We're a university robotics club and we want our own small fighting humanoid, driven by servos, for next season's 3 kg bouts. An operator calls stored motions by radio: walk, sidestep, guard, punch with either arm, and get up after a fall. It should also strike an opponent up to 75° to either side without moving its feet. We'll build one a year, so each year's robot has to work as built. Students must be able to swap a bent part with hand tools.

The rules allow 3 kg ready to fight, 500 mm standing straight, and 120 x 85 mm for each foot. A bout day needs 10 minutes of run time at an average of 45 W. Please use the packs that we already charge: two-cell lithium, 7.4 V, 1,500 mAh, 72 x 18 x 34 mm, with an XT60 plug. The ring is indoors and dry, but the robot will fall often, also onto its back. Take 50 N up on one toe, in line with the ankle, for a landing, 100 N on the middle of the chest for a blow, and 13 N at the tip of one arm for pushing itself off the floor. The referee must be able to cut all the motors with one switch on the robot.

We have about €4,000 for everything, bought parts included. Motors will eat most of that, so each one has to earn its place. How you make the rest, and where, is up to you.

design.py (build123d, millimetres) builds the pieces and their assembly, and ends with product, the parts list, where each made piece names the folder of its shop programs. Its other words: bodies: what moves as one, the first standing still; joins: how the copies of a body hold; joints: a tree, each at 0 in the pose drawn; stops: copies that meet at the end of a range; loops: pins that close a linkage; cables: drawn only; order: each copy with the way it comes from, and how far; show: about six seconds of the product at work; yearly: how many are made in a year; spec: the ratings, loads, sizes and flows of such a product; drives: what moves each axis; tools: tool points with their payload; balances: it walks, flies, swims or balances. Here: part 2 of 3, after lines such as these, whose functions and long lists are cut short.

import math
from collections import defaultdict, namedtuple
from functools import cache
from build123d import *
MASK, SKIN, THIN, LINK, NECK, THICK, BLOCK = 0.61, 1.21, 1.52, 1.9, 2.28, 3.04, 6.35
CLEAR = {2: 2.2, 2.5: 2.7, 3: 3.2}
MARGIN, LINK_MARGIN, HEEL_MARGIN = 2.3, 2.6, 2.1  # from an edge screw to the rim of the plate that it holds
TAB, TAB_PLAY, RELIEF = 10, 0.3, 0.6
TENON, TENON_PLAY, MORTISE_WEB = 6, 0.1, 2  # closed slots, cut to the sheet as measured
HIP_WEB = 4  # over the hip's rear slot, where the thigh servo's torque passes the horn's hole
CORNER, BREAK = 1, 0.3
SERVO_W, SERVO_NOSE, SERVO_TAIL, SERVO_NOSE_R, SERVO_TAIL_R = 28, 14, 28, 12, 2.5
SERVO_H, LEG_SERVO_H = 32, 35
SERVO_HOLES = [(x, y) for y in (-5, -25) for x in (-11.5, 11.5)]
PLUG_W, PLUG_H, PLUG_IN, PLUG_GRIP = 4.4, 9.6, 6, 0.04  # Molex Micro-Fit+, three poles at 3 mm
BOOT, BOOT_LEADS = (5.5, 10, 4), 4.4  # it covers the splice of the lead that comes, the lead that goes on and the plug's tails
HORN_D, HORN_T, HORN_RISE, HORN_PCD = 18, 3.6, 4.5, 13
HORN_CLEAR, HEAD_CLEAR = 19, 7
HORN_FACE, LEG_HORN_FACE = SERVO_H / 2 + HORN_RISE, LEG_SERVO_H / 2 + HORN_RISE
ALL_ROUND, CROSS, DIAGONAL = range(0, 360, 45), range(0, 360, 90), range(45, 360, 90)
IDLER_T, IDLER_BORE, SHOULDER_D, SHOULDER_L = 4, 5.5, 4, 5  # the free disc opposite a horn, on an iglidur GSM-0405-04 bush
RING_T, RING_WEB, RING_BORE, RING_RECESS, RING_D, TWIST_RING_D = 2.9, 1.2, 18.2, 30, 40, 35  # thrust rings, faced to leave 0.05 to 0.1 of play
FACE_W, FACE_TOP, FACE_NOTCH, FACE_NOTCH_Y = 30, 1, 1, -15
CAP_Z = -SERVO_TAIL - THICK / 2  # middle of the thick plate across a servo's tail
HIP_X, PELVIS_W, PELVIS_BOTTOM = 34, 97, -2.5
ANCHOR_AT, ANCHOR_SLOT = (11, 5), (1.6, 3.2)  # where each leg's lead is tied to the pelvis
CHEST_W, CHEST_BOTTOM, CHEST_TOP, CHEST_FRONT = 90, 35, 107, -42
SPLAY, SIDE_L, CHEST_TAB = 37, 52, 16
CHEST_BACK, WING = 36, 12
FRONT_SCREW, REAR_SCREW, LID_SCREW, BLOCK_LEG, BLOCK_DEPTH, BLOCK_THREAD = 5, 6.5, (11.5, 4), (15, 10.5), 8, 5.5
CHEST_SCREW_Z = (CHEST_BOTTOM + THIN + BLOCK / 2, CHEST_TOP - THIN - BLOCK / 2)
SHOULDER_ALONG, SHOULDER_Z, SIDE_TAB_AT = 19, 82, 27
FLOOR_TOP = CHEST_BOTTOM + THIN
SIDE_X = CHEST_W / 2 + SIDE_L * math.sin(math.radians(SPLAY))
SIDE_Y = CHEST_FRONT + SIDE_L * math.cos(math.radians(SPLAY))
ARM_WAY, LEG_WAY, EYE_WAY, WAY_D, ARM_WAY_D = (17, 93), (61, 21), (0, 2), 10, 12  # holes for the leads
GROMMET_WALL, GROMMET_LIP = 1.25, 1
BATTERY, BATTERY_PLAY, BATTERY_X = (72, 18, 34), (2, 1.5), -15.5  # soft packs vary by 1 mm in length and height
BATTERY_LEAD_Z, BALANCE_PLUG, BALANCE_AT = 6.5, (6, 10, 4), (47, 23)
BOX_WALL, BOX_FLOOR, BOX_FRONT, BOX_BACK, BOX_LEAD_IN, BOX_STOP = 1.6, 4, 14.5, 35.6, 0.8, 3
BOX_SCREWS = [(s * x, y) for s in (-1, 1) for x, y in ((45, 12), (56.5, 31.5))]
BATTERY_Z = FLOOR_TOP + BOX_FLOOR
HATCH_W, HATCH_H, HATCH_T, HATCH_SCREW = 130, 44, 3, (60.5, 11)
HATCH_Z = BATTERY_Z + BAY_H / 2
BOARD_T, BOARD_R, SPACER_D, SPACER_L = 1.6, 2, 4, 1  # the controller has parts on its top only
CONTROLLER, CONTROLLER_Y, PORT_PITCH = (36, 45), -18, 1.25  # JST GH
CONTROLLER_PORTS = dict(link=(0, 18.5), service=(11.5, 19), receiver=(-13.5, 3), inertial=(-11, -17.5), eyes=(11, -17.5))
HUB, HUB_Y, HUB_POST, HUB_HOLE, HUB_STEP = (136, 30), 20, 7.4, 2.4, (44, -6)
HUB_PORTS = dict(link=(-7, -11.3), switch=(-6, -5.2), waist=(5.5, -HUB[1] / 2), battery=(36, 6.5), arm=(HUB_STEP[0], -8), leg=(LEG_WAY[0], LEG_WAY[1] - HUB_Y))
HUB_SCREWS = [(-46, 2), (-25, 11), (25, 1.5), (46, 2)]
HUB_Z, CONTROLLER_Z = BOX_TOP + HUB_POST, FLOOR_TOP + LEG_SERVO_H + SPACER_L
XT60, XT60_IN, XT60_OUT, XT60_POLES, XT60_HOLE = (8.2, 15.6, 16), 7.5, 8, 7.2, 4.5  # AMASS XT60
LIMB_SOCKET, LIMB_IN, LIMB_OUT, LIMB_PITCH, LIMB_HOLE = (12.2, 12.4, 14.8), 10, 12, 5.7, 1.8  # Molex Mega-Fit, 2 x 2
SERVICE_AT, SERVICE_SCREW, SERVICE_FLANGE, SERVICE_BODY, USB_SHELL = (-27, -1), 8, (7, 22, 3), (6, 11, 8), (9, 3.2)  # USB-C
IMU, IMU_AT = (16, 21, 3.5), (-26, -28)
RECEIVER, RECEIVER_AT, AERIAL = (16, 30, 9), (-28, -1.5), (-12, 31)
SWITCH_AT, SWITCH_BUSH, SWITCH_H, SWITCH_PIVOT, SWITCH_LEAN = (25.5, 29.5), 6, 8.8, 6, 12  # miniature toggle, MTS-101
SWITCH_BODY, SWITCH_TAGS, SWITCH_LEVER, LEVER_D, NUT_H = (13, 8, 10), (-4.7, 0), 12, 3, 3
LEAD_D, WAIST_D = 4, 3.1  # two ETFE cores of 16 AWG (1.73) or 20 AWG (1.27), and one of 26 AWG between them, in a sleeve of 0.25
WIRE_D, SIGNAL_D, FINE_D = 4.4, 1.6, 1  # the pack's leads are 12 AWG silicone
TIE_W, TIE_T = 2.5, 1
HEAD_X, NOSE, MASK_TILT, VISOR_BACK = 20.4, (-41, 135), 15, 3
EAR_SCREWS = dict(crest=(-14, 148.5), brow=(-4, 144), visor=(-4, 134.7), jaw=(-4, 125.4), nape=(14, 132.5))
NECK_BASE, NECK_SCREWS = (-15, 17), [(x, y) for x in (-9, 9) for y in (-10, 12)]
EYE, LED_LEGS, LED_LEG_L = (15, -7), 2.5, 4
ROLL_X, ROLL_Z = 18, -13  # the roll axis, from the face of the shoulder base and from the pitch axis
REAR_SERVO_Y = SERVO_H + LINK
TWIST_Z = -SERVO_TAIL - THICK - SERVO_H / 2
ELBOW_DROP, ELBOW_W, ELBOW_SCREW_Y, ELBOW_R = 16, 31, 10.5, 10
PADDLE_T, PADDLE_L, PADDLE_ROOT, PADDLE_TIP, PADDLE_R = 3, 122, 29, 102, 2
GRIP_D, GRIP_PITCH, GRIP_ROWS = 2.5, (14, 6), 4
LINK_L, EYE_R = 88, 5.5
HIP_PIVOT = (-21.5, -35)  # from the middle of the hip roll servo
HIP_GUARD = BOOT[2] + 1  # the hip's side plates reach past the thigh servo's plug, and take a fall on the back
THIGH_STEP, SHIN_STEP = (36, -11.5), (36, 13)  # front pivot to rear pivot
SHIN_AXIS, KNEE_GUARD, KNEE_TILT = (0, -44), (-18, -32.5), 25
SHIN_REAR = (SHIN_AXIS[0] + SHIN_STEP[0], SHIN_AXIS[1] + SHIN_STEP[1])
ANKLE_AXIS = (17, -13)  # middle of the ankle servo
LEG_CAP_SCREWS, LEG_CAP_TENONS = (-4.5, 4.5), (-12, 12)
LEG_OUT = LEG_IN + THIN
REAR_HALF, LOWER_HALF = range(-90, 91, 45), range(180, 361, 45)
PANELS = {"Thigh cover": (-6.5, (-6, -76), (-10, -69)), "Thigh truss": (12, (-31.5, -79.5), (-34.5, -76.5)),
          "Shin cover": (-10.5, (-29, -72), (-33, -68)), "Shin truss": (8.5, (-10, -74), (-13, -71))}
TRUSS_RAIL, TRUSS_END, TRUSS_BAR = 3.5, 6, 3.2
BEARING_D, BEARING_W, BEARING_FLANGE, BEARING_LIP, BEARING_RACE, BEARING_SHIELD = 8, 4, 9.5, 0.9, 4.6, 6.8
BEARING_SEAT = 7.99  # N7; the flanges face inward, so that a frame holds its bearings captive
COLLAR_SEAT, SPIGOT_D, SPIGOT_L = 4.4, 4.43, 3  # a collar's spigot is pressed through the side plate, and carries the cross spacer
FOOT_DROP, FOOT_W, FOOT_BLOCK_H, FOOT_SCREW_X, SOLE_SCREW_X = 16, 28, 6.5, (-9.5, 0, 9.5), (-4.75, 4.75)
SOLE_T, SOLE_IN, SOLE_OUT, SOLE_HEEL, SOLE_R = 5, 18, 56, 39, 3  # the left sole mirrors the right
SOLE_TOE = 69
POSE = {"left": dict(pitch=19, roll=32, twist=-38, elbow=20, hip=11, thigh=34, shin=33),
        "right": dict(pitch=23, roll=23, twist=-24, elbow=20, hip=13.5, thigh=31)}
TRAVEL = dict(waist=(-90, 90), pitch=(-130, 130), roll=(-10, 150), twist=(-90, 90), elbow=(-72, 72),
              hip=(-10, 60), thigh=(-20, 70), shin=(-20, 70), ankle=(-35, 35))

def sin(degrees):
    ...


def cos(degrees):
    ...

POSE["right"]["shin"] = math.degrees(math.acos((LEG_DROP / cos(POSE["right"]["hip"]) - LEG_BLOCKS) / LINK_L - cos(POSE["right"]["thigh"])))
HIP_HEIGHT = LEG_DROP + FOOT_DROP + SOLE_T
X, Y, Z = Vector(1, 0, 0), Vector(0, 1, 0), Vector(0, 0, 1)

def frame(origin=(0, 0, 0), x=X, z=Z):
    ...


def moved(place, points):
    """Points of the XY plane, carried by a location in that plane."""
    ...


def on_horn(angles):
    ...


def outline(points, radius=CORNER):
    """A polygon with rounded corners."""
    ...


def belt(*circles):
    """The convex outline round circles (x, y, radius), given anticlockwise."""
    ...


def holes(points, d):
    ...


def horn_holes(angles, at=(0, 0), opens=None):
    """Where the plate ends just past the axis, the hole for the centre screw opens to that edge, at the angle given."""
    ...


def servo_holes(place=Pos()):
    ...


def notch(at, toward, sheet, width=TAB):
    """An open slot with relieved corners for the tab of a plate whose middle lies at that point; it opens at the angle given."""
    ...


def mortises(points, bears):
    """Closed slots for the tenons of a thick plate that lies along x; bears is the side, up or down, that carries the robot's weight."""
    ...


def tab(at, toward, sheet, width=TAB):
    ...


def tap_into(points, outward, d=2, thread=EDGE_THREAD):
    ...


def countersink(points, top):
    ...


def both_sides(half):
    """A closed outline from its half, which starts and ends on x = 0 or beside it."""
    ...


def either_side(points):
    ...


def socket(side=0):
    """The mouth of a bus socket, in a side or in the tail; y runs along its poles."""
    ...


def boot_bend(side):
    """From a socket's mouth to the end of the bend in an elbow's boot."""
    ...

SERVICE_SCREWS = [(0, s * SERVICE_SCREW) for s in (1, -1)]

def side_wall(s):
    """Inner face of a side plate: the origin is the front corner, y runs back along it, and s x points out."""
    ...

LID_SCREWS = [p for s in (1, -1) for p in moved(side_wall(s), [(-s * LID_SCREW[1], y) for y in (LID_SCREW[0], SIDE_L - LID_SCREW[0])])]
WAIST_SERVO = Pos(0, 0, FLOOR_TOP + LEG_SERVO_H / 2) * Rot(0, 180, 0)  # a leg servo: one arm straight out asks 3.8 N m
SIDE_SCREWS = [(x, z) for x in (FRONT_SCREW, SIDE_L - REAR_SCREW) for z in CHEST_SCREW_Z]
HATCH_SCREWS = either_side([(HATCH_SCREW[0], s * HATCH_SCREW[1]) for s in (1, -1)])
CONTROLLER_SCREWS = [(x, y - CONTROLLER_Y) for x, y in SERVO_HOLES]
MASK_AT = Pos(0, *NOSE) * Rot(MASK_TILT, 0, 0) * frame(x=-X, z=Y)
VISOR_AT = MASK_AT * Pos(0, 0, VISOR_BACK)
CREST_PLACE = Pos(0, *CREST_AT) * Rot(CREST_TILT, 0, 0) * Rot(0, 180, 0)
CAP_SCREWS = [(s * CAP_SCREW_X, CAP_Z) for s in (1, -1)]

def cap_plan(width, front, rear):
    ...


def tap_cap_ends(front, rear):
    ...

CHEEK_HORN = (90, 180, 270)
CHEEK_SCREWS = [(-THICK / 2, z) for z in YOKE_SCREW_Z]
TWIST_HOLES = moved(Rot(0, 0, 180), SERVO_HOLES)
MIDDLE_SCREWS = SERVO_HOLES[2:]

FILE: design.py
@cache
def make_arm_floor():
    """Under both roll servos; the twist servo hangs from it."""
    front, rear = -SERVO_H / 2, REAR_SERVO_Y + SERVO_H / 2
    with BuildPart() as plate:
        with BuildSketch():
            cap_plan(FACE_W + 1, front, rear)
            with Locations((0, REAR_SERVO_Y / 2)):
                Rectangle(TAB + TAB_PLAY, LINK + TAB_PLAY, mode=Mode.SUBTRACT)
            with Locations((0, rear - 14)):
                SlotOverall(18, 10, mode=Mode.SUBTRACT)  # lightening
        extrude(amount=THICK)
        countersink(TWIST_HOLES, THICK)
        tap_cap_ends(front, rear)
    return plate.part


@cache
def make_arm_middle():
    """Between the two roll servos."""
    with BuildPart() as plate:
        with BuildSketch():
            outline(both_sides([(FACE_W / 2, -SERVO_TAIL), (FACE_W / 2, FACE_TOP), (7, SERVO_NOSE - 1)]))
            tab((0, -SERVO_TAIL), -90, THICK - 0.1)
            holes([(0, -6)], 16)  # lightening
        extrude(amount=LINK)
        countersink(MIDDLE_SCREWS, LINK)
    return plate.part


@cache
def make_twist_plate():
    """The thrust ring runs on it."""
    x, y = SERVO_HOLES[3]
    with BuildPart() as plate:
        with BuildSketch():
            belt((0, 0, TWIST_RING_D / 2), (-x, y, 3), (x, y, 3))
            holes([(0, 0)], HORN_CLEAR)
        extrude(amount=THIN)
        countersink(SERVO_HOLES, THIN)
    return plate.part


ELBOW_SCREWS = [(s * ELBOW_SCREW_Y, ELBOW_DROP + THICK / 2) for s in (1, -1)]


@cache
def make_elbow_base():
    with BuildPart() as plate:
        with BuildSketch():
            cap_plan(ELBOW_W, -HORN_FACE, HORN_FACE)
            holes([(0, 0)], HEAD_CLEAR)
        extrude(amount=THICK)
        countersink(on_horn(DIAGONAL), THICK)
        for s in (1, -1):
            tap_into([(x, s * HORN_FACE, THICK / 2) for x, _ in ELBOW_SCREWS], s * Y)
    return plate.part


@cache
def make_elbow_cheek():
    x, y = ELBOW_W / 2 - CORNER, ELBOW_DROP + THICK / 2 + MARGIN - CORNER
    with BuildPart() as plate:
        with BuildSketch():
            belt((0, 0, ELBOW_R), (x, y, CORNER), (-x, y, CORNER))
            horn_holes(ALL_ROUND)
            holes(ELBOW_SCREWS, CLEAR[2])
            notch((0, ELBOW_DROP + THICK / 2), 90, THICK)
        extrude(amount=THIN)
    return plate.part


GRIP_HOLES = [((k - count / 2 + 0.5) * GRIP_PITCH[0], -PADDLE_L + (row + 1) * GRIP_PITCH[1])
              for row in range(GRIP_ROWS) for count in [7 - row % 2 - 2 * (row == 2)] for k in range(count)]


@cache
def make_paddle(grip=False):
    with BuildPart() as paddle:
        with BuildSketch():
            outline(both_sides([(PADDLE_TIP / 2, -PADDLE_L), (PADDLE_ROOT / 2, 0)]), PADDLE_R)
            holes([(0, 0)], HORN_CLEAR)
            holes(SERVO_HOLES[2:], CLEAR[2])
            if grip:
                holes(GRIP_HOLES, GRIP_D)
        extrude(amount=PADDLE_T)
        countersink(SERVO_HOLES[:2], PADDLE_T)
    return paddle.part


def make_left_paddle():
    return make_paddle()


def make_right_paddle():
    return make_paddle(grip=True)


# ---------------------------------------------------------------- leg

THIGH_SERVO = Pos(*THIGH_STEP) * Rot(0, 0, 90)
SHIN_SERVO = Pos(*SHIN_AXIS) * Rot(0, 0, 180 - KNEE_TILT)
KNEE_PIVOTS, ANKLE_PIVOTS = [(0, 0), THIGH_STEP, SHIN_REAR], [(0, 0), SHIN_STEP]
HIP_SIDE_SCREWS, HIP_MORTISES = ([(y - HIP_PIVOT[0], CAP_Z - HIP_PIVOT[1]) for y in row] for row in (LEG_CAP_SCREWS, LEG_CAP_TENONS))
ANKLE_SIDE_SCREWS, ANKLE_MORTISES = ([(y + ANKLE_AXIS[0], ANKLE_AXIS[1] - CAP_Z) for y in row] for row in (LEG_CAP_SCREWS, LEG_CAP_TENONS))


@cache
def make_hip_side():
    (x, y), rear, bottom = HIP_MORTISES[1], THIGH_STEP[0] + SERVO_TAIL + HIP_GUARD, THIGH_STEP[1] - FACE_W / 2
    top, crown = (y + THICK / 2 + web for web in (MORTISE_WEB, HIP_WEB))
    with BuildPart() as plate:
        with BuildSketch():
            outline([(1, -EYE_R + 1), (THIGH_STEP[0], -EYE_R + 1), (THIGH_STEP[0], bottom), (rear, bottom), (rear, y), (x + TENON, crown), (x - TENON, crown), (4, top), (1, EYE_R - 1)])
            Circle(EYE_R)
            servo_holes(THIGH_SERVO)
            holes([(0, 0)], COLLAR_SEAT)
            holes(HIP_SIDE_SCREWS, CLEAR[2])
            mortises(HIP_MORTISES, bears=-1)
        extrude(amount=THIN)
    return plate.part


@cache
def make_knee_side():
    with BuildPart() as plate:
        with BuildSketch():
            belt((0, 0, EYE_R), (*KNEE_GUARD, 4.5), (15, -45, 3.5), (*SHIN_REAR, EYE_R), (*THIGH_STEP, EYE_R))
            servo_holes(SHIN_SERVO)
            holes(KNEE_PIVOTS, COLLAR_SEAT)
            holes([KNEE_GUARD], CLEAR[3])
        extrude(amount=THIN)
    return plate.part


@cache
def make_ankle_side():
    (front, y), (rear, _) = ANKLE_MORTISES
    with BuildPart() as plate:
        with BuildSketch():
            belt((0, 0, EYE_R), (*SHIN_STEP, EYE_R), (rear + TENON / 2, y + THICK / 2, MORTISE_WEB + RELIEF), (front - TENON / 2, y + THICK / 2, MORTISE_WEB + RELIEF))
            holes(ANKLE_PIVOTS, COLLAR_SEAT)
            holes(ANKLE_SIDE_SCREWS, CLEAR[2])
            mortises(ANKLE_MORTISES, bears=1)
        extrude(amount=THICK)
    return plate.part


def rib(panel):
    """Where the corners of a link's edge along its panel are rounded."""
    offset = PANELS[panel][0]
    return offset + math.copysign(LINK_MARGIN - CORNER, offset)


def link(panel, circles, horn=()):
    """A link hangs from the origin; it has a bearing at each end, or a horn at the top."""
    offset, ends, screws = PANELS[panel]
    with BuildPart() as plate:
        with BuildSketch():
            belt(*circles)
            holes([(0, -LINK_L)] + [(0, 0)] * (not horn), BEARING_SEAT)
            if horn:
                horn_holes(horn, opens=90 if horn == LOWER_HALF else None)
            holes([(offset, y) for y in screws], CLEAR[2])
            notch((offset, sum(ends) / 2), 0 if offset > 0 else 180, THICK)
        extrude(amount=LINK)
    return plate.part


TOP_EYE, LOW_EYE = (0, 0, EYE_R), (0, -LINK_L, EYE_R)


@cache
def make_front_thigh_link():
    x = rib("Thigh cover")
    return link("Thigh cover", [TOP_EYE, (x, -6, CORNER), (x, -79, CORNER), LOW_EYE])


@cache
def make_rear_thigh_link():
    x = rib("Thigh truss")
    return link("Thigh truss", [(0, 0.1, HORN_D / 2 + 0.5), (CORNER - EYE_R, 8, CORNER), LOW_EYE, (x, -80, CORNER), (x, -12, CORNER)], REAR_HALF)


@cache
def make_front_shin_link():
    x = rib("Shin cover")
    return link("Shin cover", [(8.5, 1.5, CORNER), (x, 1.5, CORNER), (x, -77, CORNER), LOW_EYE], LOWER_HALF)


@cache
def make_rear_shin_link():
    x = rib("Shin truss")
    return link("Shin truss", [TOP_EYE, LOW_EYE, (x, -79, CORNER), (x, -9, CORNER)])


def panel(name, truss=False):
    """Lies between a pair of links and makes them one frame."""
    _, (top, bottom), screws = PANELS[name]
    middle, wide, high = (top + bottom) / 2, 2 * (LEG_HORN_FACE - TRUSS_RAIL), top - bottom - 2 * TRUSS_END
    with BuildSketch() as windows:
        Rectangle(wide, high)
        for slope in (math.degrees(math.atan2(high, wide)), -math.degrees(math.atan2(high, wide)), 0):
            Rectangle(2 * LINK_L, TRUSS_BAR, rotation=slope, mode=Mode.SUBTRACT)
        fillet(vertices(), CORNER)
    with BuildPart() as plate:
        with BuildSketch():
            with Locations((0, middle)):
                RectangleRounded(2 * LEG_HORN_FACE, top - bottom, CORNER / 2)
                if truss:
                    add(windows.sketch, mode=Mode.SUBTRACT)
            for s in (1, -1):
                tab((s * LEG_HORN_FACE, middle), 0, LINK)
        extrude(amount=THICK)
        for s in (1, -1):
            tap_into([(s * LEG_HORN_FACE, y, THICK / 2) for y in screws], s * X)
    return plate.part


@cache
def make_thigh_cover():
    return panel("Thigh cover")


@cache
def make_thigh_truss():
    return panel("Thigh truss", truss=True)


@cache
def make_shin_cover():
    return panel("Shin cover")


@cache
def make_shin_truss():
    return panel("Shin truss", truss=True)


FOOT_SCREWS = [(x, FOOT_BLOCK_H / 2 - FOOT_DROP) for x in FOOT_SCREW_X]
SOLE_SCREWS = [(x, s * (HORN_FACE - THICK / 2)) for x in SOLE_SCREW_X for s in (1, -1)]


@cache
def make_foot_upright():
    x, y = FOOT_W / 2 - CORNER, CORNER - FOOT_DROP
    with BuildPart() as plate:
        with BuildSketch():
            belt((0, 0, HORN_D / 2), (-x, y, CORNER), (x, y, CORNER))
            horn_holes(DIAGONAL)
            holes(FOOT_SCREWS, CLEAR[2])
        extrude(amount=THIN)
    return plate.part


@cache
def make_foot_block():
    """Behind each upright; the sole is screwed to its edge"""
    with BuildPart() as block:
        with BuildSketch():
            outline(both_sides([(FOOT_W / 2 - 1, -FOOT_DROP), (FOOT_W / 2 - 1, FOOT_BLOCK_H - FOOT_DROP)]), CORNER / 2)
            holes(FOOT_SCREWS, 2)
        extrude(amount=THICK)
        tap_into([(x, -FOOT_DROP, THICK / 2) for x in SOLE_SCREW_X], -Y, thread=3.8)
    return block.part


def sole(s):
    """Drawn underside up."""
    with BuildPart() as plate:
        with BuildSketch():
            with Locations((s * (SOLE_IN - SOLE_OUT) / 2, (SOLE_HEEL - SOLE_TOE) / 2)):
                RectangleRounded(SOLE_IN + SOLE_OUT, SOLE_HEEL + SOLE_TOE, SOLE_R)
        extrude(amount=SOLE_T)
        countersink(SOLE_SCREWS, SOLE_T)
    return plate.part


@cache
def make_left_sole():
    return sole(1)


@cache
def make_right_sole():
    return sole(-1)


# ---------------------------------------------------------------- putting it together

places, bodies = defaultdict(list), defaultdict(list, pelvis=[])
groups, joins, joints, loops, drives, tools, cables, laid = [], [], [], [], [], [], [], {}
FLIP = Rot(0, 180, 0)
End, Limb = namedtuple("End", "body at"), namedtuple("Limb", "servos frames")
SIDEWAYS = frame(x=Y, z=X)  # a plate's x to the rear, its y up, its thickness to the robot's left
FORWARD = frame(x=X, z=-Y)  # a plate's y up, its thickness to the front


def point(at, *p):
    return [round(v, 3) for v in (at * Pos(*p)).position] if p else [round(v, 3) for v in at.position]


def way(at, direction=Z):
    return [round(v, 6) for v in (at * Pos(direction)).position - at.position]


def copy(piece, at, body):
    places[piece].append(at)
    name = f"{piece}-{len(places[piece])}"
    bodies[body].append(name)
    return name


class Bench:
    """The steps of one sub-assembly."""

    def __init__(self, name=None):
        self.name, self.steps = name, []

    def step(self, names, direction, travel):
        self.steps.append({"put": names, "from": direction, "travel": travel} if self.steps else {"put": names})

    def steer(self, names, *moves):
        self.steps.append({"put": names, "path": [[round(v, 3) for v in move] for move in moves]})

    def put(self, piece, at, body, comes=Z, travel=20):
        name = copy(piece, at, body)
        self.step([name], way(at, comes), travel)
        return name

    def screws(self, piece, face, points, body):
        names = [copy(piece, face * Pos(*p), body) for p in points]
        self.step(names, way(face), 15)
        return names

    def grommets(self, plate, holes_at, piece="Grommet"):
        joins.extend([self.put(piece, at, "chest", travel=5), plate, "snap"] for at in holes_at)

    def take(self, other, at, comes=Z, travel=60):
        groups.append({"group": other.name, "steps": other.steps})
        self.step(["@" + other.name], way(at, comes), travel)


class Servo(Bench):
    """A servo with its horn, and with an idler where a yoke takes it on both faces."""

    def __init__(self, name, at, turn, case_body, horn_body, idler=False, leg=False):
        super().__init__(name + " servo")
        kind, self.half = ("Leg servo", LEG_SERVO_H / 2) if leg else ("Servo", SERVO_H / 2)
        self.at, self.body = at, case_body
        self.horn = at * Rot(0, 0, turn) * Pos(0, 0, self.half + HORN_RISE)
        self.parts = [copy(kind + " case", at, case_body), copy(kind + " output", self.horn, horn_body)]
        self.step(self.parts + [copy("Leg servo band", at, case_body) for _ in range(leg)], None, None)
        self.put("Horn", self.horn, horn_body)
        self.screws("Screw M3x6", self.horn, [(0, 0)], horn_body)
        if idler:
            back = at * Rot(0, 0, turn) * FLIP * Pos(0, 0, self.half + HORN_RISE)
            joins.append([self.put("Idler", back, horn_body), self.put("Idler bush", back, horn_body), "press"])
            self.screws("Shoulder screw", back * Pos(0, 0, SHOULDER_L - HORN_RISE), [(0, 0)], case_body)

    def face(self, side=1):
        return self.at * (Pos() if side > 0 else FLIP) * Pos(0, 0, self.half)

    def plug(self, bench, side=0, leads=2, between_links=False, bent=False):
        """Fills a socket, and gives the ends of the leads that meet in the plug's boot."""
        mouth = self.at * socket(side)
        piece, boot = (ELBOW_PLUG[side], mouth * boot_bend(side)) if bent else ("Servo plug", mouth)
        name, out = copy(piece, mouth, self.body), Vector(way(mouth))
        bench.steer([name], *([out * 28, Vector(way(self.at, -Z)) * 30] if between_links else [out * (PLUG_IN + 1)]))
        joins.append([name, self.parts[0], "press"])
        return [End(self.body, boot * Pos(0, (k - (leads - 1) / 2) * BOOT_LEADS, BOOT[2])) for k in range(leads)]

    def cover(self, bench, side, plate="Face plate", screw="Bright screw M2x6"):
        """A plate on one face, held by the servo's four screws."""
        bench.put(plate, self.face(side), self.body)
        bench.screws(screw, self.face(side) * Pos(0, 0, THIN), SERVO_HOLES, self.body)


def hinge(name, on, moves, at, axis, travel=None, now=0):
    joints.append({"name": name, "type": "hinge", "on": on, "moves": moves, "at": point(at), "axis": way(at, axis)})
    if travel:
        joints[-1]["range"] = [round(end - now, 1) for end in TRAVEL[travel]]


def drive(name, on, moves, at, axis, travel, now, servo, peak=3.4):
    hinge(name, on, moves, at, axis, travel, now)
    drives.append({"joint": name, "by": servo.parts, "rated": round(0.4 * peak, 2), "peak": peak, "speed": 460, "brake": False})


def plate_pair(at, inner, thickness, s):
    """One of two like plates at each side of at's XY plane: its place, and its outer face."""
    place = at * Pos(0, 0, inner if s > 0 else -inner - thickness)
    return place, lambda points: (at * Pos(0, 0, s * (inner + thickness)) * (Pos() if s > 0 else FLIP), [(s * x, y) for x, y in points])


def capped(name, servo, cap):
    """A servo between two face plates, with a thick cap across its tail."""
    bench = Bench(name)
    bench.take(servo, servo.at)
    bench.put(cap, servo.at * frame((0, -SERVO_TAIL, 0), X, -Y), servo.body)
    for side in (1, -1):
        servo.cover(bench, side, "Hip face plate" if cap == "Hip cap" and side > 0 else "Face plate")
        bench.screws("Screw M2x6", servo.face(side) * Pos(0, 0, THIN), CAP_SCREWS, servo.body)
    return bench


def build_leg(side, s):
    pose, (hip, knee, ankle, foot) = POSE[side], (f"{side} {part}" for part in ("hip", "knee", "ankle", "foot"))
    roll = TRUNK * Pos(s * HIP_X, 0, 0) * Rot(0, -s * pose["hip"], 0)
    thigh_turn, shin_turn = Rot(0, 0, -pose["thigh"]), Rot(0, 0, pose["shin"])
    at_hip = roll * Pos(0, *HIP_PIVOT) * SIDEWAYS
    at_knee = at_hip * Pos(-LINK_L * sin(pose["thigh"]), -LINK_L * cos(pose["thigh"]))
    at_ankle = at_knee * Pos(*SHIN_AXIS) * Pos(LINK_L * sin(pose["shin"]), -LINK_L * cos(pose["shin"]))
    ankle_roll = at_ankle * Pos(*ANKLE_AXIS) * SIDEWAYS.inverse()
    at_foot = ankle_roll * Rot(0, s * pose["hip"], 0)
    servos = dict(hip=Servo(hip, roll * FORWARD, -s * pose["hip"], hip, "pelvis", idler=True),
                  thigh=Servo(f"{side} thigh", at_hip * THIGH_SERVO, -pose["thigh"], hip, f"{side} rear thigh", idler=True, leg=True),
                  shin=Servo(f"{side} shin", at_knee * SHIN_SERVO, pose["shin"] + KNEE_TILT, knee, f"{side} front shin", idler=True, leg=True),
                  ankle=Servo(ankle, ankle_roll * FORWARD * Rot(0, 0, 180), -s * pose["hip"], ankle, foot, idler=True))

    def side_plate(bench, piece, at, thickness, t, body, pivots, *screws):
        place, face = plate_pair(at, LEG_OUT - thickness, thickness, t)
        plate = Bench(f"{body} side {(3 - t) // 2}")
        name = plate.put(piece, place, body)
        joins.extend([collar, name, "press"] for collar in plate.screws("Ankle collar" if body == ankle else "Collar", *face(pivots), body))
        bench.take(plate, at, t * Z, 20)
        for screw, points in screws:
            bench.screws(screw, *face(points), body)

    hip_block = capped(hip + " block", servos["hip"], "Hip cap")
    side_plate(hip_block, "Hip side", at_hip, THIN, 1, hip, [(0, 0)], ("Screw M2x6", HIP_SIDE_SCREWS))
    hip_block.take(servos["thigh"], at_hip, -Z)
    hip_block.screws("Bright screw M2x6", at_hip * Pos(0, 0, LEG_OUT), moved(THIGH_SERVO, SERVO_HOLES), hip)
    hip_block.put("Cross spacer", at_hip, hip, -Z, 40)
    side_plate(hip_block, "Hip side", at_hip, THIN, -1, hip, [(0, 0)], ("Screw M2x6", HIP_SIDE_SCREWS), ("Bright screw M2x6", moved(THIGH_SERVO, SERVO_HOLES)))

    knee_block = Bench(knee + " block")
    knee_block.take(servos["shin"], at_knee)
    side_plate(knee_block, "Knee side", at_knee, THIN, 1, knee, KNEE_PIVOTS, ("Bright screw M2x6", moved(SHIN_SERVO, SERVO_HOLES)))
    knee_block.step([copy("Cross spacer", at_knee * Pos(*p), knee) for p in KNEE_PIVOTS], way(at_knee, -Z), 40)
    knee_block.put("Knee guard", at_knee * Pos(*KNEE_GUARD), knee, -Z, 40)
    knee_block.screws("Screw M3x8", at_knee * Pos(0, 0, LEG_OUT), [KNEE_GUARD], knee)
    side_plate(knee_block, "Knee side", at_knee, THIN, -1, knee, KNEE_PIVOTS, ("Bright screw M2x6", moved(SHIN_SERVO, SERVO_HOLES)), ("Screw M3x8", [KNEE_GUARD]))

    ankle_block = capped(ankle + " block", servos["ankle"], "Ankle cap")
    for t in (1, -1):
        side_plate(ankle_block, "Ankle side", at_ankle, THICK, t, ankle, ANKLE_PIVOTS, ("Screw M2x6", ANKLE_SIDE_SCREWS))
    for turn in (0, 180):
        upright, face = Bench(f"{foot} upright {turn}"), at_foot * Rot(0, 0, turn) * FORWARD * Pos(0, 0, HORN_FACE)
        upright.put("Foot upright", face, foot)
        upright.put("Foot block", face * Pos(0, 0, -THICK), foot, -Z)
        upright.screws("Screw M2x5", face * Pos(0, 0, THIN), FOOT_SCREWS, foot)
        ankle_block.take(upright, face, travel=20)
        ankle_block.screws("Screw M2x5", face * Pos(0, 0, THIN), on_horn(DIAGONAL), foot)
    under = at_foot * Pos(0, 0, -FOOT_DROP) * FLIP
    ankle_block.put(side.capitalize() + " sole", under, foot)
    ankle_block.screws("Countersunk screw M2x8", under * Pos(0, 0, SOLE_T), SOLE_SCREWS, foot)

    # Each frame: its link, its panel, where it hangs, its body, the horn's screws, the block above and the block below
    frames = [[("Front thigh link", "Thigh cover", at_hip * thigh_turn, f"{side} front thigh", (), hip, knee),
               ("Rear thigh link", "Thigh truss", at_hip * Pos(*THIGH_STEP) * thigh_turn, f"{side} rear thigh", REAR_HALF, hip, knee)],
              [("Front shin link", "Shin cover", at_knee * Pos(*SHIN_AXIS) * shin_turn, f"{side} front shin", LOWER_HALF, knee, ankle),
               ("Rear shin link", "Shin truss", at_knee * Pos(*SHIN_REAR) * shin_turn, f"{side} rear shin", (), knee, ankle)]]
    leg = Bench(side + " leg")
    leg.take(hip_block, at_hip)
    for pair, block in zip(frames, (knee_block, ankle_block)):
        for t in (1, -1):
            out = lambda at, y, z: at * Pos(0, y, t * z) * (Pos() if t > 0 else FLIP)
            for piece, panel_name, at, body, horn, above, below in pair:
                eyes = [(-LINK_L, below)] + [(0, above)] * (not horn)
                bench, (place, face) = Bench(f"{body} link {(3 - t) // 2}"), plate_pair(at, LEG_HORN_FACE, LINK, t)
                name = bench.put(piece, place, body)
                for y, holder in eyes:
                    seat = out(at, y, LEG_HORN_FACE)
                    rings = [copy("Bearing outer ring", seat, body), copy("Bearing inner ring", seat, holder)]
                    joins.append([rings[0], name, "press"])
                    bench.step(rings, way(seat, -Z), 10)
                leg.take(bench, at, t * Z, 20)
                leg.screws("Screw M2x5", *face(on_horn(horn)), body) if horn else pivot_screw(leg, out(at, 0, 0), above)
                if t < 0:
                    leg.screws("Screw M2x6", *face([(PANELS[panel_name][0], y) for y in PANELS[panel_name][2]]), body)
                    pivot_screw(leg, out(at, -LINK_L, 0), below)
            if t > 0:
                leg.take(block, at_hip, -Z, 70)
                for piece, panel_name, at, body, horn, above, below in pair:
                    offset, _, screws = PANELS[panel_name]
                    pivot_screw(leg, out(at, -LINK_L, 0), below)
                    leg.put(panel_name, at * frame((offset - THICK / 2, 0, 0), -Z, X), body, X, 60)
                    leg.screws("Screw M2x6", at * Pos(0, 0, LEG_HORN_FACE + LINK), [(offset, y) for y in screws], body)

    drive(f"{side} hip roll", "pelvis", hip, roll, -s * Y, "hip", pose["hip"], servos["hip"])
    drive(f"{side} thigh", hip, f"{side} rear thigh", at_hip * Pos(*THIGH_STEP), -Z, "thigh", pose["thigh"], servos["thigh"], 6.8)
    hinge(f"{side} thigh front pivot", hip, f"{side} front thigh", at_hip, -Z, "thigh", pose["thigh"])
    hinge(f"{side} knee pivot", f"{side} rear thigh", knee, at_knee * Pos(*THIGH_STEP), Z, "thigh", pose["thigh"])
    loops.append({"between": [f"{side} front thigh", knee], "at": point(at_knee), "axis": way(at_knee)})
    drive(f"{side} shin", knee, f"{side} front shin", at_knee * Pos(*SHIN_AXIS), Z, "shin", pose["shin"], servos["shin"], 6.8)
    hinge(f"{side} shin rear pivot", knee, f"{side} rear shin", at_knee * Pos(*SHIN_REAR), Z, "shin", pose["shin"])
    hinge(f"{side} ankle pivot", f"{side} front shin", ankle, at_ankle, -Z, "shin", pose["shin"])
    loops.append({"between": [f"{side} rear shin", ankle], "at": point(at_ankle, *SHIN_STEP), "axis": way(at_ankle)})
    drive(f"{side} ankle roll", ankle, foot, ankle_roll, s * Y, "ankle", pose["hip"], servos["ankle"])
    ways = dict(knee=at_knee, thigh=at_hip * Pos(*THIGH_STEP) * thigh_turn, shin=at_knee * Pos(*SHIN_REAR) * shin_turn)
    return leg, Limb(servos, {"hip": roll, "ankle": ankle_roll} | {key: at * SIDEWAYS.inverse() for key, at in ways.items()})


def pivot_screw(bench, axis, body):
    """Clamps the inner ring to the collar; its head stands over the sunk shield, clear of the outer ring."""
    bench.screws("Screw M3x8" if body.endswith("ankle") else "Screw M3x16", axis * Pos(0, 0, LEG_HORN_FACE + BEARING_W - BEARING_LIP), [(0, 0)], body)


def shoulder(side, s):
    """On the pitch axis, at the outer face of the shoulder base."""
    return TRUNK * side_wall(s) * Pos(s * (HORN_RISE + THICK), SHOULDER_ALONG, SHOULDER_Z) * Rot(POSE[side]["pitch"], 0, 0)

def build_arm(robot, side, s, pitch_servo):
    pose, (yoke, upper, elbow, fore) = POSE[side], (f"{side} {part}" for part in ("shoulder", "upper arm", "elbow yoke", "forearm"))
    at_yoke = shoulder(side, s)
    at_upper = at_yoke * Pos(s * ROLL_X, 0, ROLL_Z) * Rot(0, -s * pose["roll"], 0)
    at_elbow = at_upper * Pos(0, 0, TWIST_Z - HORN_FACE - THICK - ELBOW_DROP) * Rot(0, 0, s * pose["twist"])
    at_fore = at_elbow * Rot(-pose["elbow"], 0, 0)
    servos = dict(pitch=pitch_servo,
                  roll=Servo(f"{side} front roll", at_upper * FORWARD, -s * pose["roll"], upper, yoke),
                  rear=Servo(f"{side} rear roll", at_upper * Pos(0, REAR_SERVO_Y, 0) * FORWARD * FLIP, s * pose["roll"], upper, yoke),
                  twist=Servo(f"{side} twist", at_upper * Pos(0, 0, TWIST_Z) * Rot(180, 0, 0), -s * pose["twist"], upper, elbow),
                  elbow=Servo(f"{side} elbow", at_fore * frame(x=s * Y, z=s * X), s * pose["elbow"], fore, elbow, idler=True))

    arm, floor = Bench(side + " arm"), at_upper * Pos(0, 0, -SERVO_TAIL - THICK)
    arm.take(servos["twist"], at_upper)
    arm.put("Arm floor", floor, upper)
    arm.screws("Countersunk screw M2x8", floor * Pos(0, 0, THICK), TWIST_HOLES, upper)
    servos["roll"].put("Arm middle", servos["roll"].face(-1), upper)
    servos["roll"].screws("Countersunk screw M2x6", servos["roll"].face(-1) * Pos(0, 0, LINK), MIDDLE_SCREWS, upper)
    for key in ("roll", "rear"):
        arm.take(servos[key], at_upper)
        servos[key].cover(arm, 1)
        arm.screws("Screw M2x6", servos[key].face() * Pos(0, 0, THIN), CAP_SCREWS, upper)
    servos["twist"].cover(arm, 1, "Twist plate", "Countersunk screw M2x6")
    horn = servos["twist"].horn
    arm.put("Twist ring", horn * FLIP, elbow, -Z)
    arm.put("Elbow base", horn * Rot(0, 0, 90), elbow)
    arm.screws("Countersunk screw M2x6", horn * Pos(0, 0, THICK), on_horn(DIAGONAL), elbow)
    hand, face = servos["elbow"], servos["elbow"].face()
    paddle = hand.put(side.capitalize() + " paddle", face, fore)
    hand.screws("Countersunk screw M2x8", face * Pos(0, 0, PADDLE_T), SERVO_HOLES[:2], fore)
    hand.screws("Bright screw M2x8", face * Pos(0, 0, PADDLE_T), SERVO_HOLES[2:], fore)
    arm.take(hand, at_elbow, -Z)
    for t in (1, -1):
        cheek = at_elbow * frame((t * HORN_FACE, 0, 0), t * Y, t * X)
        arm.put("Elbow cheek", cheek, elbow)
        arm.screws("Screw M2x6", cheek * Pos(0, 0, THIN), ELBOW_SCREWS, elbow)
        arm.screws(HORN_SCREW[s], cheek * Pos(0, 0, THIN), on_horn(CROSS), elbow)

    robot.put("Thrust ring", pitch_servo.horn * FLIP, yoke, -Z)
    robot.put("Shoulder base", at_yoke * SIDEWAYS * Pos(0, 0, -THICK * (s > 0)), yoke, s * Z)
    robot.screws("Screw M2x6", pitch_servo.horn * Pos(0, 0, THICK), on_horn(DIAGONAL), yoke)
    robot.take(arm, at_yoke, s * X, 80)
    cheeks = at_yoke * Pos(0, REAR_SERVO_Y / 2, 0) * frame(x=s * X, z=-s * Y)
    for t in (1, -1):
        place, face = plate_pair(cheeks, REAR_SERVO_Y / 2 + HORN_FACE, THIN, t)
        robot.put("Shoulder cheek", place, yoke, t * Z)
        robot.screws("Screw M2x6", *face(CHEEK_SCREWS), yoke)
        robot.screws("Screw M2x5", *face(moved(Pos(ROLL_X, ROLL_Z), on_horn(CHEEK_HORN))), yoke)

    drive(f"{side} shoulder pitch", "chest", yoke, at_yoke, X, "pitch", pose["pitch"], pitch_servo)
    drive(f"{side} shoulder roll", yoke, upper, at_upper, -s * Y, "roll", pose["roll"], servos["roll"], 6.8)
    drive(f"{side} arm twist", upper, elbow, at_elbow, s * Z, "twist", pose["twist"], servos["twist"])
    drive(f"{side} elbow", elbow, fore, at_elbow, -X, "elbow", pose["elbow"], hand)
    tools.append({"on": paddle, "at": point(hand.face(), 0, -PADDLE_L, PADDLE_T / 2), "payload_kg": 0.2})
    return Limb(servos, dict(upper=at_upper))


def build_head(chest):
    visor = Bench("visor")
    name = visor.put("Visor", TRUNK * VISOR_AT, "chest")
    for eye in EYES:
        joins.append([visor.put("Eye LED", eye, "chest", -Z, 6), name, "glue"])
    chest.put("Jaw", TRUNK * MASK_AT, "chest", Vector(0, sin(MASK_TILT), -cos(MASK_TILT)), 50)
    chest.take(visor, TRUNK * VISOR_AT, Y)
    chest.put("Brow", TRUNK * MASK_AT, "chest", Y, 30)
    chest.put("Crest", TRUNK * CREST_PLACE, "chest", -Z)
    for t in (1, -1):
        place, face = plate_pair(TRUNK * SIDEWAYS, HEAD_X, MASK, t)
        chest.put("Ear", place, "chest", t * Z)
        chest.screws("Screw M2x4", *face(EAR_SCREWS.values()), "chest")


def build_chest():
    """Without its back and its top, so that the leads can be laid and plugged."""
    chest, floor = Bench("chest"), TRUNK * Pos(0, 0, CHEST_BOTTOM)
    waist = Servo("waist", TRUNK * WAIST_SERVO, 0, "chest", "pelvis", leg=True)
    floor_name = chest.put("Chest floor", floor * Pos(0, 0, THIN) * FLIP, "chest")
    chest.take(waist, TRUNK)
    chest.screws("Countersunk screw M2x6", floor * FLIP, SERVO_HOLES, "chest")
    ends = {"waist": waist.plug(chest, leads=1)}
    box, at = Bench("battery box"), floor * Pos(0, 0, THIN)
    name = box.put("Battery box", at, "chest")
    joins.extend([insert, name, "press"] for insert in box.screws("Insert", at * FLIP, BOX_SCREWS, "chest"))  # melted in
    chest.take(box, at)
    chest.screws("Countersunk screw M2x6", floor * FLIP, BOX_SCREWS, "chest")
    hub = Bench("hub")
    name = hub.put("Power hub", ON_HUB, "chest")
    for key, (piece, mouth) in MOUTHS.items():
        joins.append([hub.put(piece, mouth, "chest", Y if "arm" in key else Z), name, "solder"])
    chest.take(hub, TRUNK)
    chest.screws("Tapping screw", ON_HUB * Pos(0, 0, BOARD_T), HUB_SCREWS, "chest")
    controller = TRUNK * Pos(0, CONTROLLER_Y, CONTROLLER_Z)
    chest.step([copy("Board spacer", controller * Pos(x, y, -SPACER_L), "chest") for x, y in CONTROLLER_SCREWS], way(TRUNK), 20)
    chest.put("Controller", controller, "chest")
    chest.screws("Bright screw M2x6", controller * Pos(0, 0, BOARD_T), CONTROLLER_SCREWS, "chest")
    for piece, at in (("Inertial board", IMU_AT), ("Receiver", RECEIVER_AT)):
        joins.append([chest.put(piece, TRUNK * Pos(*at, FLOOR_TOP), "chest"), floor_name, "glue"])  # double-sided tape

    pitch = {}
    for side, s in SIDES:
        wall, at = Bench(side + " chest side"), TRUNK * side_wall(s)
        place, face = plate_pair(at * SIDEWAYS, 0, THIN, s)
        pitch[side] = Servo(f"{side} pitch", at * frame((-s * SERVO_H / 2, SHOULDER_ALONG, SHOULDER_Z), s * Y, s * X), s * POSE[side]["pitch"], "chest", f"{side} shoulder")
        wall.put("Chest side", place, "chest")
        wall.take(pitch[side], at, -s * X)
        wall.screws("Bright screw M2x6", pitch[side].face() * Pos(0, 0, THIN), SERVO_HOLES, "chest")
        for piece, y, along in (("Front block", 0, 1), ("Rear block", SIDE_L, -1)):
            for z in CHEST_SCREW_Z:
                wall.put(piece, at * frame((0, y, z), along * Y, s * along * Z) * Pos(0, 0, -BLOCK / 2), "chest", Y)
        wall.screws("Screw M2.5x6", *face(SIDE_SCREWS), "chest")
        chest.take(wall, TRUNK, travel=80)
        ends[side + " pitch"] = pitch[side].plug(chest, s, 1)
    chest.screws("Screw M2.5x6", floor * FLIP, LID_SCREWS, "chest")
    front = TRUNK * Pos(0, CHEST_FRONT, 0) * FORWARD
    chest.put("Chest front", front, "chest")
    chest.screws("Screw M2.5x6", front * Pos(0, 0, THIN), either_side([(CHEST_W / 2 - FRONT_SCREW, z) for z in CHEST_SCREW_Z]), "chest")
    drive("waist", "pelvis", "chest", TRUNK, Z, "waist", 0, waist, 6.8)
    return chest, waist, pitch, ends


def plug_hub(robot, key, piece, travel):
    socket_piece, mouth = MOUTHS[key]
    joins.append([robot.put(piece, mouth, "chest", travel=travel), f"{socket_piece}-{places[socket_piece].index(mouth) + 1}", "press"])


def fit_back(robot):
    """The legs' leads are plugged and laid into the floor's slits, which the back then shuts."""
    for side, _ in SIDES:
        plug_hub(robot, side + " leg", "Limb plug", LIMB_IN + 0.5)
    robot.grommets("Chest floor-1", [TRUNK * Pos(*p, CHEST_BOTTOM) for p in either_side([LEG_WAY])])
    tie_leads(robot, LEG_STOPS)
    panel = Bench("chest back")
    name = panel.put("Chest back", BACK, "chest")
    joins.extend([nut, name, "press"] for nut in panel.screws("Clinch nut", BACK * Pos(0, HATCH_Z, SKIN), HATCH_SCREWS, "chest"))
    robot.take(panel, BACK, -Z)
    for s in (1, -1):
        robot.screws("Screw M2.5x6", on_wing(s), [(s * REAR_SCREW, z) for z in CHEST_SCREW_Z], "chest")


def close_chest(robot):
    """The arms' leads are plugged and laid into the wings' slits, which the top then shuts. The battery comes last."""
    for side, s in SIDES:
        plug_hub(robot, side + " arm", "Limb plug", LIMB_IN + 0.5)
        robot.grommets("Chest back-1", [on_wing(s) * Pos(s * ARM_WAY[0], ARM_WAY[1], -THIN)], "Arm grommet")
    tie_leads(robot, ARM_STOPS)

    lid, switch = Bench("chest top"), UNDER_LID * Pos(*SWITCH_AT)
    lid.grommets(lid.put("Chest top", UNDER_LID, "chest"), [UNDER_LID * Pos(*EYE_WAY)])
    lid.put("Service socket", UNDER_LID * Pos(*SERVICE_AT), "chest", -Z)
    lid.screws("Countersunk screw M2x6", UNDER_LID * Pos(*SERVICE_AT, THIN), SERVICE_SCREWS, "chest")
    lid.put("Neck bracket", UNDER_LID * Pos(0, 0, THIN), "chest")
    lid.screws("Screw M2x4", UNDER_LID * FLIP, NECK_SCREWS, "chest")
    lever = switch * Pos(0, 0, SWITCH_PIVOT) * Rot(0, SWITCH_LEAN, 0)
    toggle = [copy("Main switch", switch, "chest"), copy("Switch lever", lever, "switch lever")]
    slant = Vector(way(lever)) * SWITCH_LEVER
    lid.steer(toggle, -Z * (SWITCH_H + 0.1), -slant)
    for seat in (THIN, THIN + NUT_H):  # nut and lock nut
        lid.steer([copy("Switch nut", switch * Pos(0, 0, seat), "chest")], Z * (SWITCH_H + 0.1 - seat), slant)
    build_head(lid)
    joins.append([lid.put("Switch cap", lever, "switch lever"), toggle[1], "glue"])
    robot.take(lid, TRUNK)
    robot.screws("Screw M2.5x6", UNDER_LID * Pos(0, 0, THIN), LID_SCREWS, "chest")
    hinge("main switch", "chest", "switch lever", lever, Y)
    joints[-1] |= {"range": [-2 * SWITCH_LEAN, 0], "holds_by": toggle}

    robot.put("Battery", PACK, "chest", Y, 40)
    name = copy("Balance plug", BALANCE, "chest")
    robot.steer([name], Z * 8, Y * 30)
    joins.append([name, "Battery box-1", "rests"])
    plug_hub(robot, "battery", "Battery plug", XT60_IN + 0.5)
    hatch, at = Bench("hatch"), BACK * FLIP * Pos(0, HATCH_Z)
    joins.append([hatch.put("Battery hatch", at, "chest"), hatch.put("Battery pad", at * FLIP * Pos(BATTERY_X, 0), "chest"), "glue"])
    robot.take(hatch, at)
    robot.screws("Screw M2.5x6", at * Pos(0, 0, HATCH_T), HATCH_SCREWS, "chest")


def on_wing(s):
    """Outer face of a wing of the back: s x runs to the rear from its front edge, and y up."""
    return TRUNK * Pos(s * SIDE_X, SIDE_Y) * Rot(0, 0, s * WING) * frame((s * SKIN, 0, 0), s * Y, s * X)


SIDES = (("left", 1), ("right", -1))
TRUNK = Pos(0, 0, HIP_HEIGHT)
ON_HUB, UNDER_LID, BACK = TRUNK * Pos(0, HUB_Y, HUB_Z), TRUNK * Pos(0, 0, CHEST_TOP - THIN), TRUNK * Pos(0, CHEST_BACK + SKIN, 0) * FORWARD
PACK, BALANCE = TRUNK * Pos(BATTERY_X, BOX_FRONT + BOX_WALL + BATTERY[1] / 2, BATTERY_Z), TRUNK * Pos(*BALANCE_AT, FLOOR_TOP + BOX_WALL)
EYES = [TRUNK * VISOR_AT * Rot(0, -s * 45, 0) * Pos(s * EYE[0], EYE[1], MASK + 1) * FLIP for _, s in SIDES]
# The hub's large sockets: the battery's and the legs' hang under it, the arms' lie on it and face the wings
MOUTHS = {"battery": ("Battery socket", ON_HUB * Pos(*HUB_PORTS["battery"], -XT60[2]) * FLIP),
          **{side + " arm": ("Arm socket", ON_HUB * frame((s * HUB_PORTS["arm"][0], HUB_PORTS["arm"][1], BOARD_T + LIMB_SOCKET[1] / 2), s * Y, s * X)) for side, s in SIDES},
          **{side + " leg": ("Leg socket", ON_HUB * Pos(s * HUB_PORTS["leg"][0], HUB_PORTS["leg"][1], -LIMB_SOCKET[2]) * FLIP) for side, s in SIDES}}
HORN_SCREW = {1: "Bright screw M2x5", -1: "Screw M2x5"}
ELBOW_PLUG = {1: "Left elbow plug", -1: "Right elbow plug"}


# The leads' ways between their ends. A point lies in the frame named before it; an arm's x points outward, a leg's to the robot's left.
# "wing", "floor" and "anchor" stand for the places where a lead is held: behind and in its grommet, and in its tie on the pelvis.
ROUTES = {
    "battery plus": ["chest", (31.5, 29.5, 51)],
    "battery minus": ["chest", (31.5, 22.5, 51)],
    "balance": ["chest", (28, 18.5, 53), (34, 18.5, 46), (38, 21, 41)],
    "gate": ["chest", (-4, 14, 98), (4, 16, 99.5), (11.5, 22.5, 97), (18.5, 24.5, 94.5)],
    "gate return": ["chest", (-2, 14, 96), (5, 16, 97), (12, 24, 93), (21, 23.5, 92.5)],
    "link": ["chest", (-6, 6.5, 95.5), (-4, 2, 96), (-1.5, -1.5, 90.5)],
    "service": ["chest", (8.5, -3, 85.5), (-4, -7, 86.5), (-20, -3, 86)],
    "waist": ["chest", (6.5, -7.5, 89), (12.5, -13, 88.5), (20.5, -23.5, 84), (23.5, -30.5, 77.5), (21, -35.5, 71), (15, -38.7, 67.2),
              (8, -40, 65), (4, -38.9, 65), (1.1, -36, 65)],
    "inertial": ["chest", (-16, -35, 84.5), (-24, -34, 81.5), (-25, -30, 58)],
    "receiver": ["chest", (-16.5, -13, 84.5), (-21.5, -8.5, 84), (-24.5, -4.5, 70.5), (-27, -4, 56)],
    "aerial": ["chest", (-26, 3, 58), (-21, -3, 78), (-15, -5, 94), (-2, 2.5, 103), (-1, 4.5, 110), (-4, 11, 112.5), (-10, 24.5, 113.5)],
    "left anode": ["chest", (13, -28, 92), (5, -5, 97), (2, 1.5, 107), (2, -5, 125), (3, -17.5, 133.5)],
    "left cathode": ["chest", (11.5, -28, 92), (3.5, -5, 97), (0.5, 1.5, 107), (0.5, -5.5, 124.5), (1.5, -18, 131.5)],
    "right cathode": ["chest", (10.5, -28, 92), (2.5, -5, 97), (-0.5, 1.5, 107), (-0.5, -5, 125), (-1, -19, 130.5)],
    "right anode": ["chest", (9, -28, 92), (1, -5, 97), (-2, 1.5, 107), (-2, -5, 125), (-2.5, -17.5, 132)],
    "pitch": ["chest", (66.5, 9, 92), (71, 10, 84), (69, 11, 75), (61, 9.5, 69.5)],
    "left elbow": ["wing", "chest", (87.5, 25, 89.5), (81.5, 43, 78), (68.5, 46.5, 60.5), (73.5, 44.5, 47), (87, 42.5, 46.5), (95, 41, 62), "yoke",
                   (-22, 70, -12), (-5.5, 77, 1.5), (14, 63, 12.5), (27.5, 41, 15), "arm", (28, 23, 7), (34.5, 13, -15), (30.5, 11, -36.5), (34, 17, -51),
                   (41.5, 25, -63.5), (29.5, 44.5, -91.5), (23, 42, -118), (12, 32.5, -126.5), (3.5, 22, -120.5)],
    "left twist": ["arm", (7.5, 18.5, -122), (16.5, 28.5, -128.5), (28, 41.5, -118.5), (32.5, 41.5, -94), (27.5, 29.5, -75), (32.5, 14, -53)],
    "left rear roll": ["arm", (27.5, 14.5, -39), (33.5, 32, -45), (34.5, 45, -36), (35, 40.5, -16)],
    "left front roll": ["arm", (27, 26, -11.5), (45.5, 30.5, -24), (51.5, 19, -30.5), (46.5, 6.5, -26), (28, 8, -12)],
    "left shoulder": ["wing", "chest", (86, 18, 85), (89, 19, 46), (94, 32.5, 36), (99.5, 44.5, 47), "yoke", (-15, 71, -16.5), (-7, 70, 4.5), (11, 61, 14),
                      (20.5, 38.5, 15.5), "arm", (20.5, 11.5, 20.5), (30, 1.5, 9.5), (29, 3.5, -5.5)],
    "left hip": ["floor", "chest", (60, 27, 12), (58.5, 42, -12), (44, 51, -24.5), "pelvis", (30.5, 54.5, -16.5), (29.5, 52, 8.5), (21.5, 46, 22.5),
                 (13, 37, 22), "anchor", (9, 31, -11), (8, 54, -25), "hip", (-31, 60, -37), (-30, 48.5, -52), (-30.5, 24, -48.5), (-31.5, 14, -33.5),
                 (-29, 10.5, -16.5)],
    "left thigh": ["hip", (-29, 6, -16.5), (-31.5, 10, -34.5), (-30.5, 22, -52), (-35, 43, -55.5), (-29, 57, -52), (-17, 57.5, -47)],
    "shin": ["hip", (-11, 71, -55.5), (-11, 72, -80), "thigh", (-11, 51, -16.5), (-11, 16, -25), (-11, -4, -39.5), (-11, -16, -70)],
    "ankle": ["knee", (-6, 23, -7.5), (4, 29.5, -10), (10.5, 29.5, -23.5), (6, 20, -47.5), "shin", (-0.5, -19, -32), (-14, -18, -52), "ankle", (-30, -2, 36),
              (-32, 6, 19)],
    "right elbow": ["wing", "chest", (84.5, 25, 89), (75, 42, 76.5), (59.5, 47.5, 60.5), (48.5, 51.5, 37.5), (57, 54.5, 20.5), (72, 51.5, 23.5), (74, 44, 53.5),
                    "arm", (-39.5, 58.5, 5.5), (-27, 67, -19), (-36, 44, -47), (-47, 42, -66), (-46, 49.5, -85), (-35, 43, -114), (-18, 36, -127), (-5, 24, -121)],
    "right twist": ["arm", (-1, 20, -122.5), (-14, 29.5, -130.5), (-32, 36.5, -115), (-43.5, 38, -87.5), (-43, 41.5, -67), (-28, 41, -49.5), (-5, 40, -48),
                    (22, 38.5, -51.5), (32.5, 27.5, -48.5), (30, 16, -44)],
    "right rear roll": ["arm", (32.5, 13.5, -37), (42.5, 24, -33), (50, 30.5, -20), (47, 33, -11), (37.5, 32.5, -6)],
    "right front roll": ["arm", (36, 22, -3), (45.5, 25.5, -3.5), (51.5, 28.5, -10), (53, 28, -19.5), (49.5, 20.5, -29), (41, 12, -29)],
    "right shoulder": ["wing", "chest", (85, 17.5, 85.5), (88, 21.5, 69.5), (83.5, 36.5, 54), (80.5, 49.5, 61.5), "yoke", (-30.5, 68.5, -18.5), (-4, 75, -4.5),
                       (15, 62, 6), (19, 42, 11.5), "arm", (24, 22, 22), (30.5, 13, 10), (29, 7, -5)],
    "right hip": ["floor", "chest", (60, 27, 12), (58.5, 42, -11.5), (44, 51.5, -25), "pelvis", (30.5, 54.5, -16.5), (29, 51.5, 8), (21.5, 45, 22),
                  (13, 36, 21.5), "anchor", (11.5, 31.5, -12), (13.5, 58, -28.5), "hip", (30.5, 63, -41), (34.5, 54.5, -52.5), (35.5, 30.5, -54.5),
                  (36, 18, -47.5), (34, 10, -33), (29, 10.5, -16)],
    "right thigh": ["hip", (28.5, 5.5, -16.5), (30.5, 6, -37), (29.5, 15, -52.5), (32, 30, -56.5), (26.5, 50, -55.5), (10, 61, -50), (-5.5, 58, -46)],
}
# Each tie: the leads that it grips, and at which of their points. The stops lie behind the grommets, and take a pull off the hub.
TIES = [{"left elbow": 15, "left twist": 5}, {"left shoulder": 8, "left elbow": 10}, {"right rear roll": 2, "right front roll": 3},
        {"right elbow": 12, "right twist": 4}, {"right thigh": 3, "right hip": 14},
        {"left hip": 14, "left thigh": 2}]  # as on the right, it keeps the loop that flexes behind the hips
ARM_STOPS = [{side + " elbow": 0, side + " shoulder": 0} for side, _ in SIDES]
LEG_STOPS = [{side + " hip": 0} for side, _ in SIDES]
STOP_AT = THIN + GROMMET_LIP + TIE_W / 2 + 0.5  # from a wall's outer face


def anchor(s):
    return TRUNK * Pos(s * ANCHOR_AT[0], HORN_FACE + THIN + LEAD_D / 2, ANCHOR_AT[1])


def lay(name, start, end, frames, d=LEAD_D, finish="black rubber"):
    """A lead from one end to the other along its route. Where it is held, it runs straight."""
    through = [(start.body, start.at.position, Vector(way(start.at)))]
    for item in ROUTES[name]:
        if not isinstance(item, str):
            through.append((body, (at * Pos(s * item[0], *item[1:])).position, None))
        elif isinstance(frames[item], list):
            through += [(held.body, held.at.position, Vector(way(held.at))) for held in frames[item]]
        else:
            body, at, s = frames[item]
    through.append((end.body, end.at.position, Vector(way(end.at, -Z))))
    chords = [(b[1] - a[1]).normalized() for a, b in zip(through, through[1:])]
    headings = [(chords[k - 1] + chords[k]).normalized() if heading is None else heading for k, (_, _, heading) in enumerate(through)]
    cables.append({"d": d, "finish": finish, "through": [[body, [round(v, 2) for v in p], [round(v, 3) for v in h]] for (body, p, _), h in zip(through, headings)]})
    laid[name] = [(body, p, h) for (body, p, _), h in zip(through, headings)][1:]


def tie_leads(robot, ties):
    for tie in ties:
        (body, a, heading), *other = (laid[name][k] for name, k in tie.items())
        b = other[0][1] if other else a
        across = a - b if other else Y
        at = frame((a + b) / 2, across - heading * across.dot(heading), heading)
        robot.steps.append({"put": [copy("Cable tie" if other else "Lead stop", at, body)], "in_place": "tied"})


def lay_chest_leads(ends):
    inside = {"chest": ("chest", TRUNK, 1)}
    end = lambda place, origin, heading: End("chest", place * Plane(origin, z_dir=heading).location)
    on_hub = lambda port, dx=0: end(ON_HUB, (HUB_PORTS[port][0] + dx, HUB_PORTS[port][1], BOARD_T + 4), Z)
    on_controller = lambda port, dx=0: end(TRUNK, (CONTROLLER_PORTS[port][0] + dx, CONTROLLER_Y + CONTROLLER_PORTS[port][1], CONTROLLER_Z + BOARD_T + 4), Z)
    for pole, s, finish in (("plus", 1, "red rubber"), ("minus", -1, "black rubber")):
        cell = end(PACK, (BATTERY[0] / 2, s * XT60_POLES / 2, BATTERY_LEAD_Z), X)
        lay("battery " + pole, cell, end(MOUTHS["battery"][1], (0, s * XT60_POLES / 2, XT60_OUT), Z), inside, WIRE_D, finish)
    lay("balance", end(PACK, (BATTERY[0] / 2, -6.5, 2 * BATTERY_LEAD_Z), X), end(BALANCE, (-BALANCE_PLUG[0] / 2, 0, BALANCE_PLUG[2] / 2), -X), inside, SIGNAL_D)
    for name, x in zip(("gate", "gate return"), SWITCH_TAGS):
        tag = (SWITCH_AT[0] + x, SWITCH_AT[1] - 1, -SWITCH_BODY[2] - 2)
        lay(name, on_hub("switch", 1 if x == 0 else -1), end(UNDER_LID, tag, -Y), inside, FINE_D, "red rubber")
    lay("link", on_hub("link"), on_controller("link"), inside, SIGNAL_D)
    lay("service", on_controller("service"), end(UNDER_LID, (*SERVICE_AT, -SERVICE_BODY[2]), -Z), inside, SIGNAL_D)
    lay("waist", end(ON_HUB, (*HUB_PORTS["waist"], BOARD_T + 2.2), -Y), *ends["waist"], inside, WAIST_D)
    lay("inertial", on_controller("inertial"), end(TRUNK, (*IMU_AT, FLOOR_TOP + IMU[2]), Z), inside, SIGNAL_D)
    on_receiver = lambda dy: end(TRUNK, (RECEIVER_AT[0], RECEIVER_AT[1] + dy, FLOOR_TOP + RECEIVER[2]), Z)
    lay("receiver", on_controller("receiver"), on_receiver(-2), inside, SIGNAL_D)
    lay("aerial", on_receiver(8), end(UNDER_LID, (*AERIAL, THIN + FINE_D / 2), -Y), inside, FINE_D)
    for (side, s), eye in zip(SIDES, EYES):
        for pole, t, finish in (("anode", 1, "red rubber"), ("cathode", -1, "black rubber")):
            lay(f"{side} {pole}", on_controller("eyes", s * (PORT_PITCH if t > 0 else FINE_D / 4)), End("chest", eye * Pos(-s * t * LED_LEGS / 2, 0, -LED_LEG_L) * FLIP), inside, FINE_D, finish)


def lay_arm_leads(robot, side, s, limb, pitch_end):
    arm, at = limb
    boot = lambda x, y: End("chest", MOUTHS[side + " arm"][1] * Pos(s * x, y, LIMB_OUT))
    wing = lambda t: {"wing": [End("chest", on_wing(s) * Pos(s * ARM_WAY[0], ARM_WAY[1] + t * LEAD_D / 2, z)) for z in (-STOP_AT, 0)]}
    frames = {"chest": ("chest", TRUNK, s), "yoke": (f"{side} shoulder", shoulder(side, s), s), "arm": (f"{side} upper arm", at["upper"], s)}
    # The upper arm's plugs stand on its outer side, since the inner side comes close to the chest.
    roll, rear, twist = (arm[key].plug(robot, face) for key, face in (("roll", s), ("rear", -s), ("twist", s)))
    elbow = arm["elbow"].plug(robot, s, bent=True)
    lay("pitch", boot(-3.5, 2.5), pitch_end, frames)
    lay(side + " elbow", boot(2, 2.2), elbow[0], frames | wing(1))
    lay(side + " twist", elbow[1], twist[1], frames)
    lay(side + " rear roll", twist[0], rear[1], frames)
    lay(side + " front roll", rear[0], roll[0], frames)
    lay(side + " shoulder", boot(2, -1.8), roll[1], frames | wing(-1))


def lay_leg_leads(robot, side, s, limb):
    leg, at = limb
    frames = {key: (f"{side} {'rear ' * (key in ('thigh', 'shin'))}{key}", place, 1) for key, place in at.items()}
    frames |= {"chest": ("chest", TRUNK, s), "pelvis": ("pelvis", TRUNK, s), "anchor": [End("pelvis", anchor(s) * FLIP)],
               "floor": [End("chest", TRUNK * Pos(s * LEG_WAY[0], LEG_WAY[1], CHEST_BOTTOM + z) * FLIP) for z in (STOP_AT, 0)]}
    hip, thigh, shin = leg["hip"].plug(robot, -s), leg["thigh"].plug(robot), leg["shin"].plug(robot, between_links=True)
    lay(side + " hip", End("chest", MOUTHS[side + " leg"][1] * Pos(0, 0, LIMB_OUT)), hip[0], frames)
    lay(side + " thigh", hip[1], thigh[1], frames)
    lay("shin", thigh[0], shin[1], frames)
    lay("ankle", shin[0], *leg["ankle"].plug(robot, 1, 1), frames)
    name = copy("Anchor tie", anchor(s), "pelvis")
    robot.steps.append({"put": [name], "in_place": "tied"})
    joins.append([name, "Pelvis back-1", "tie"])
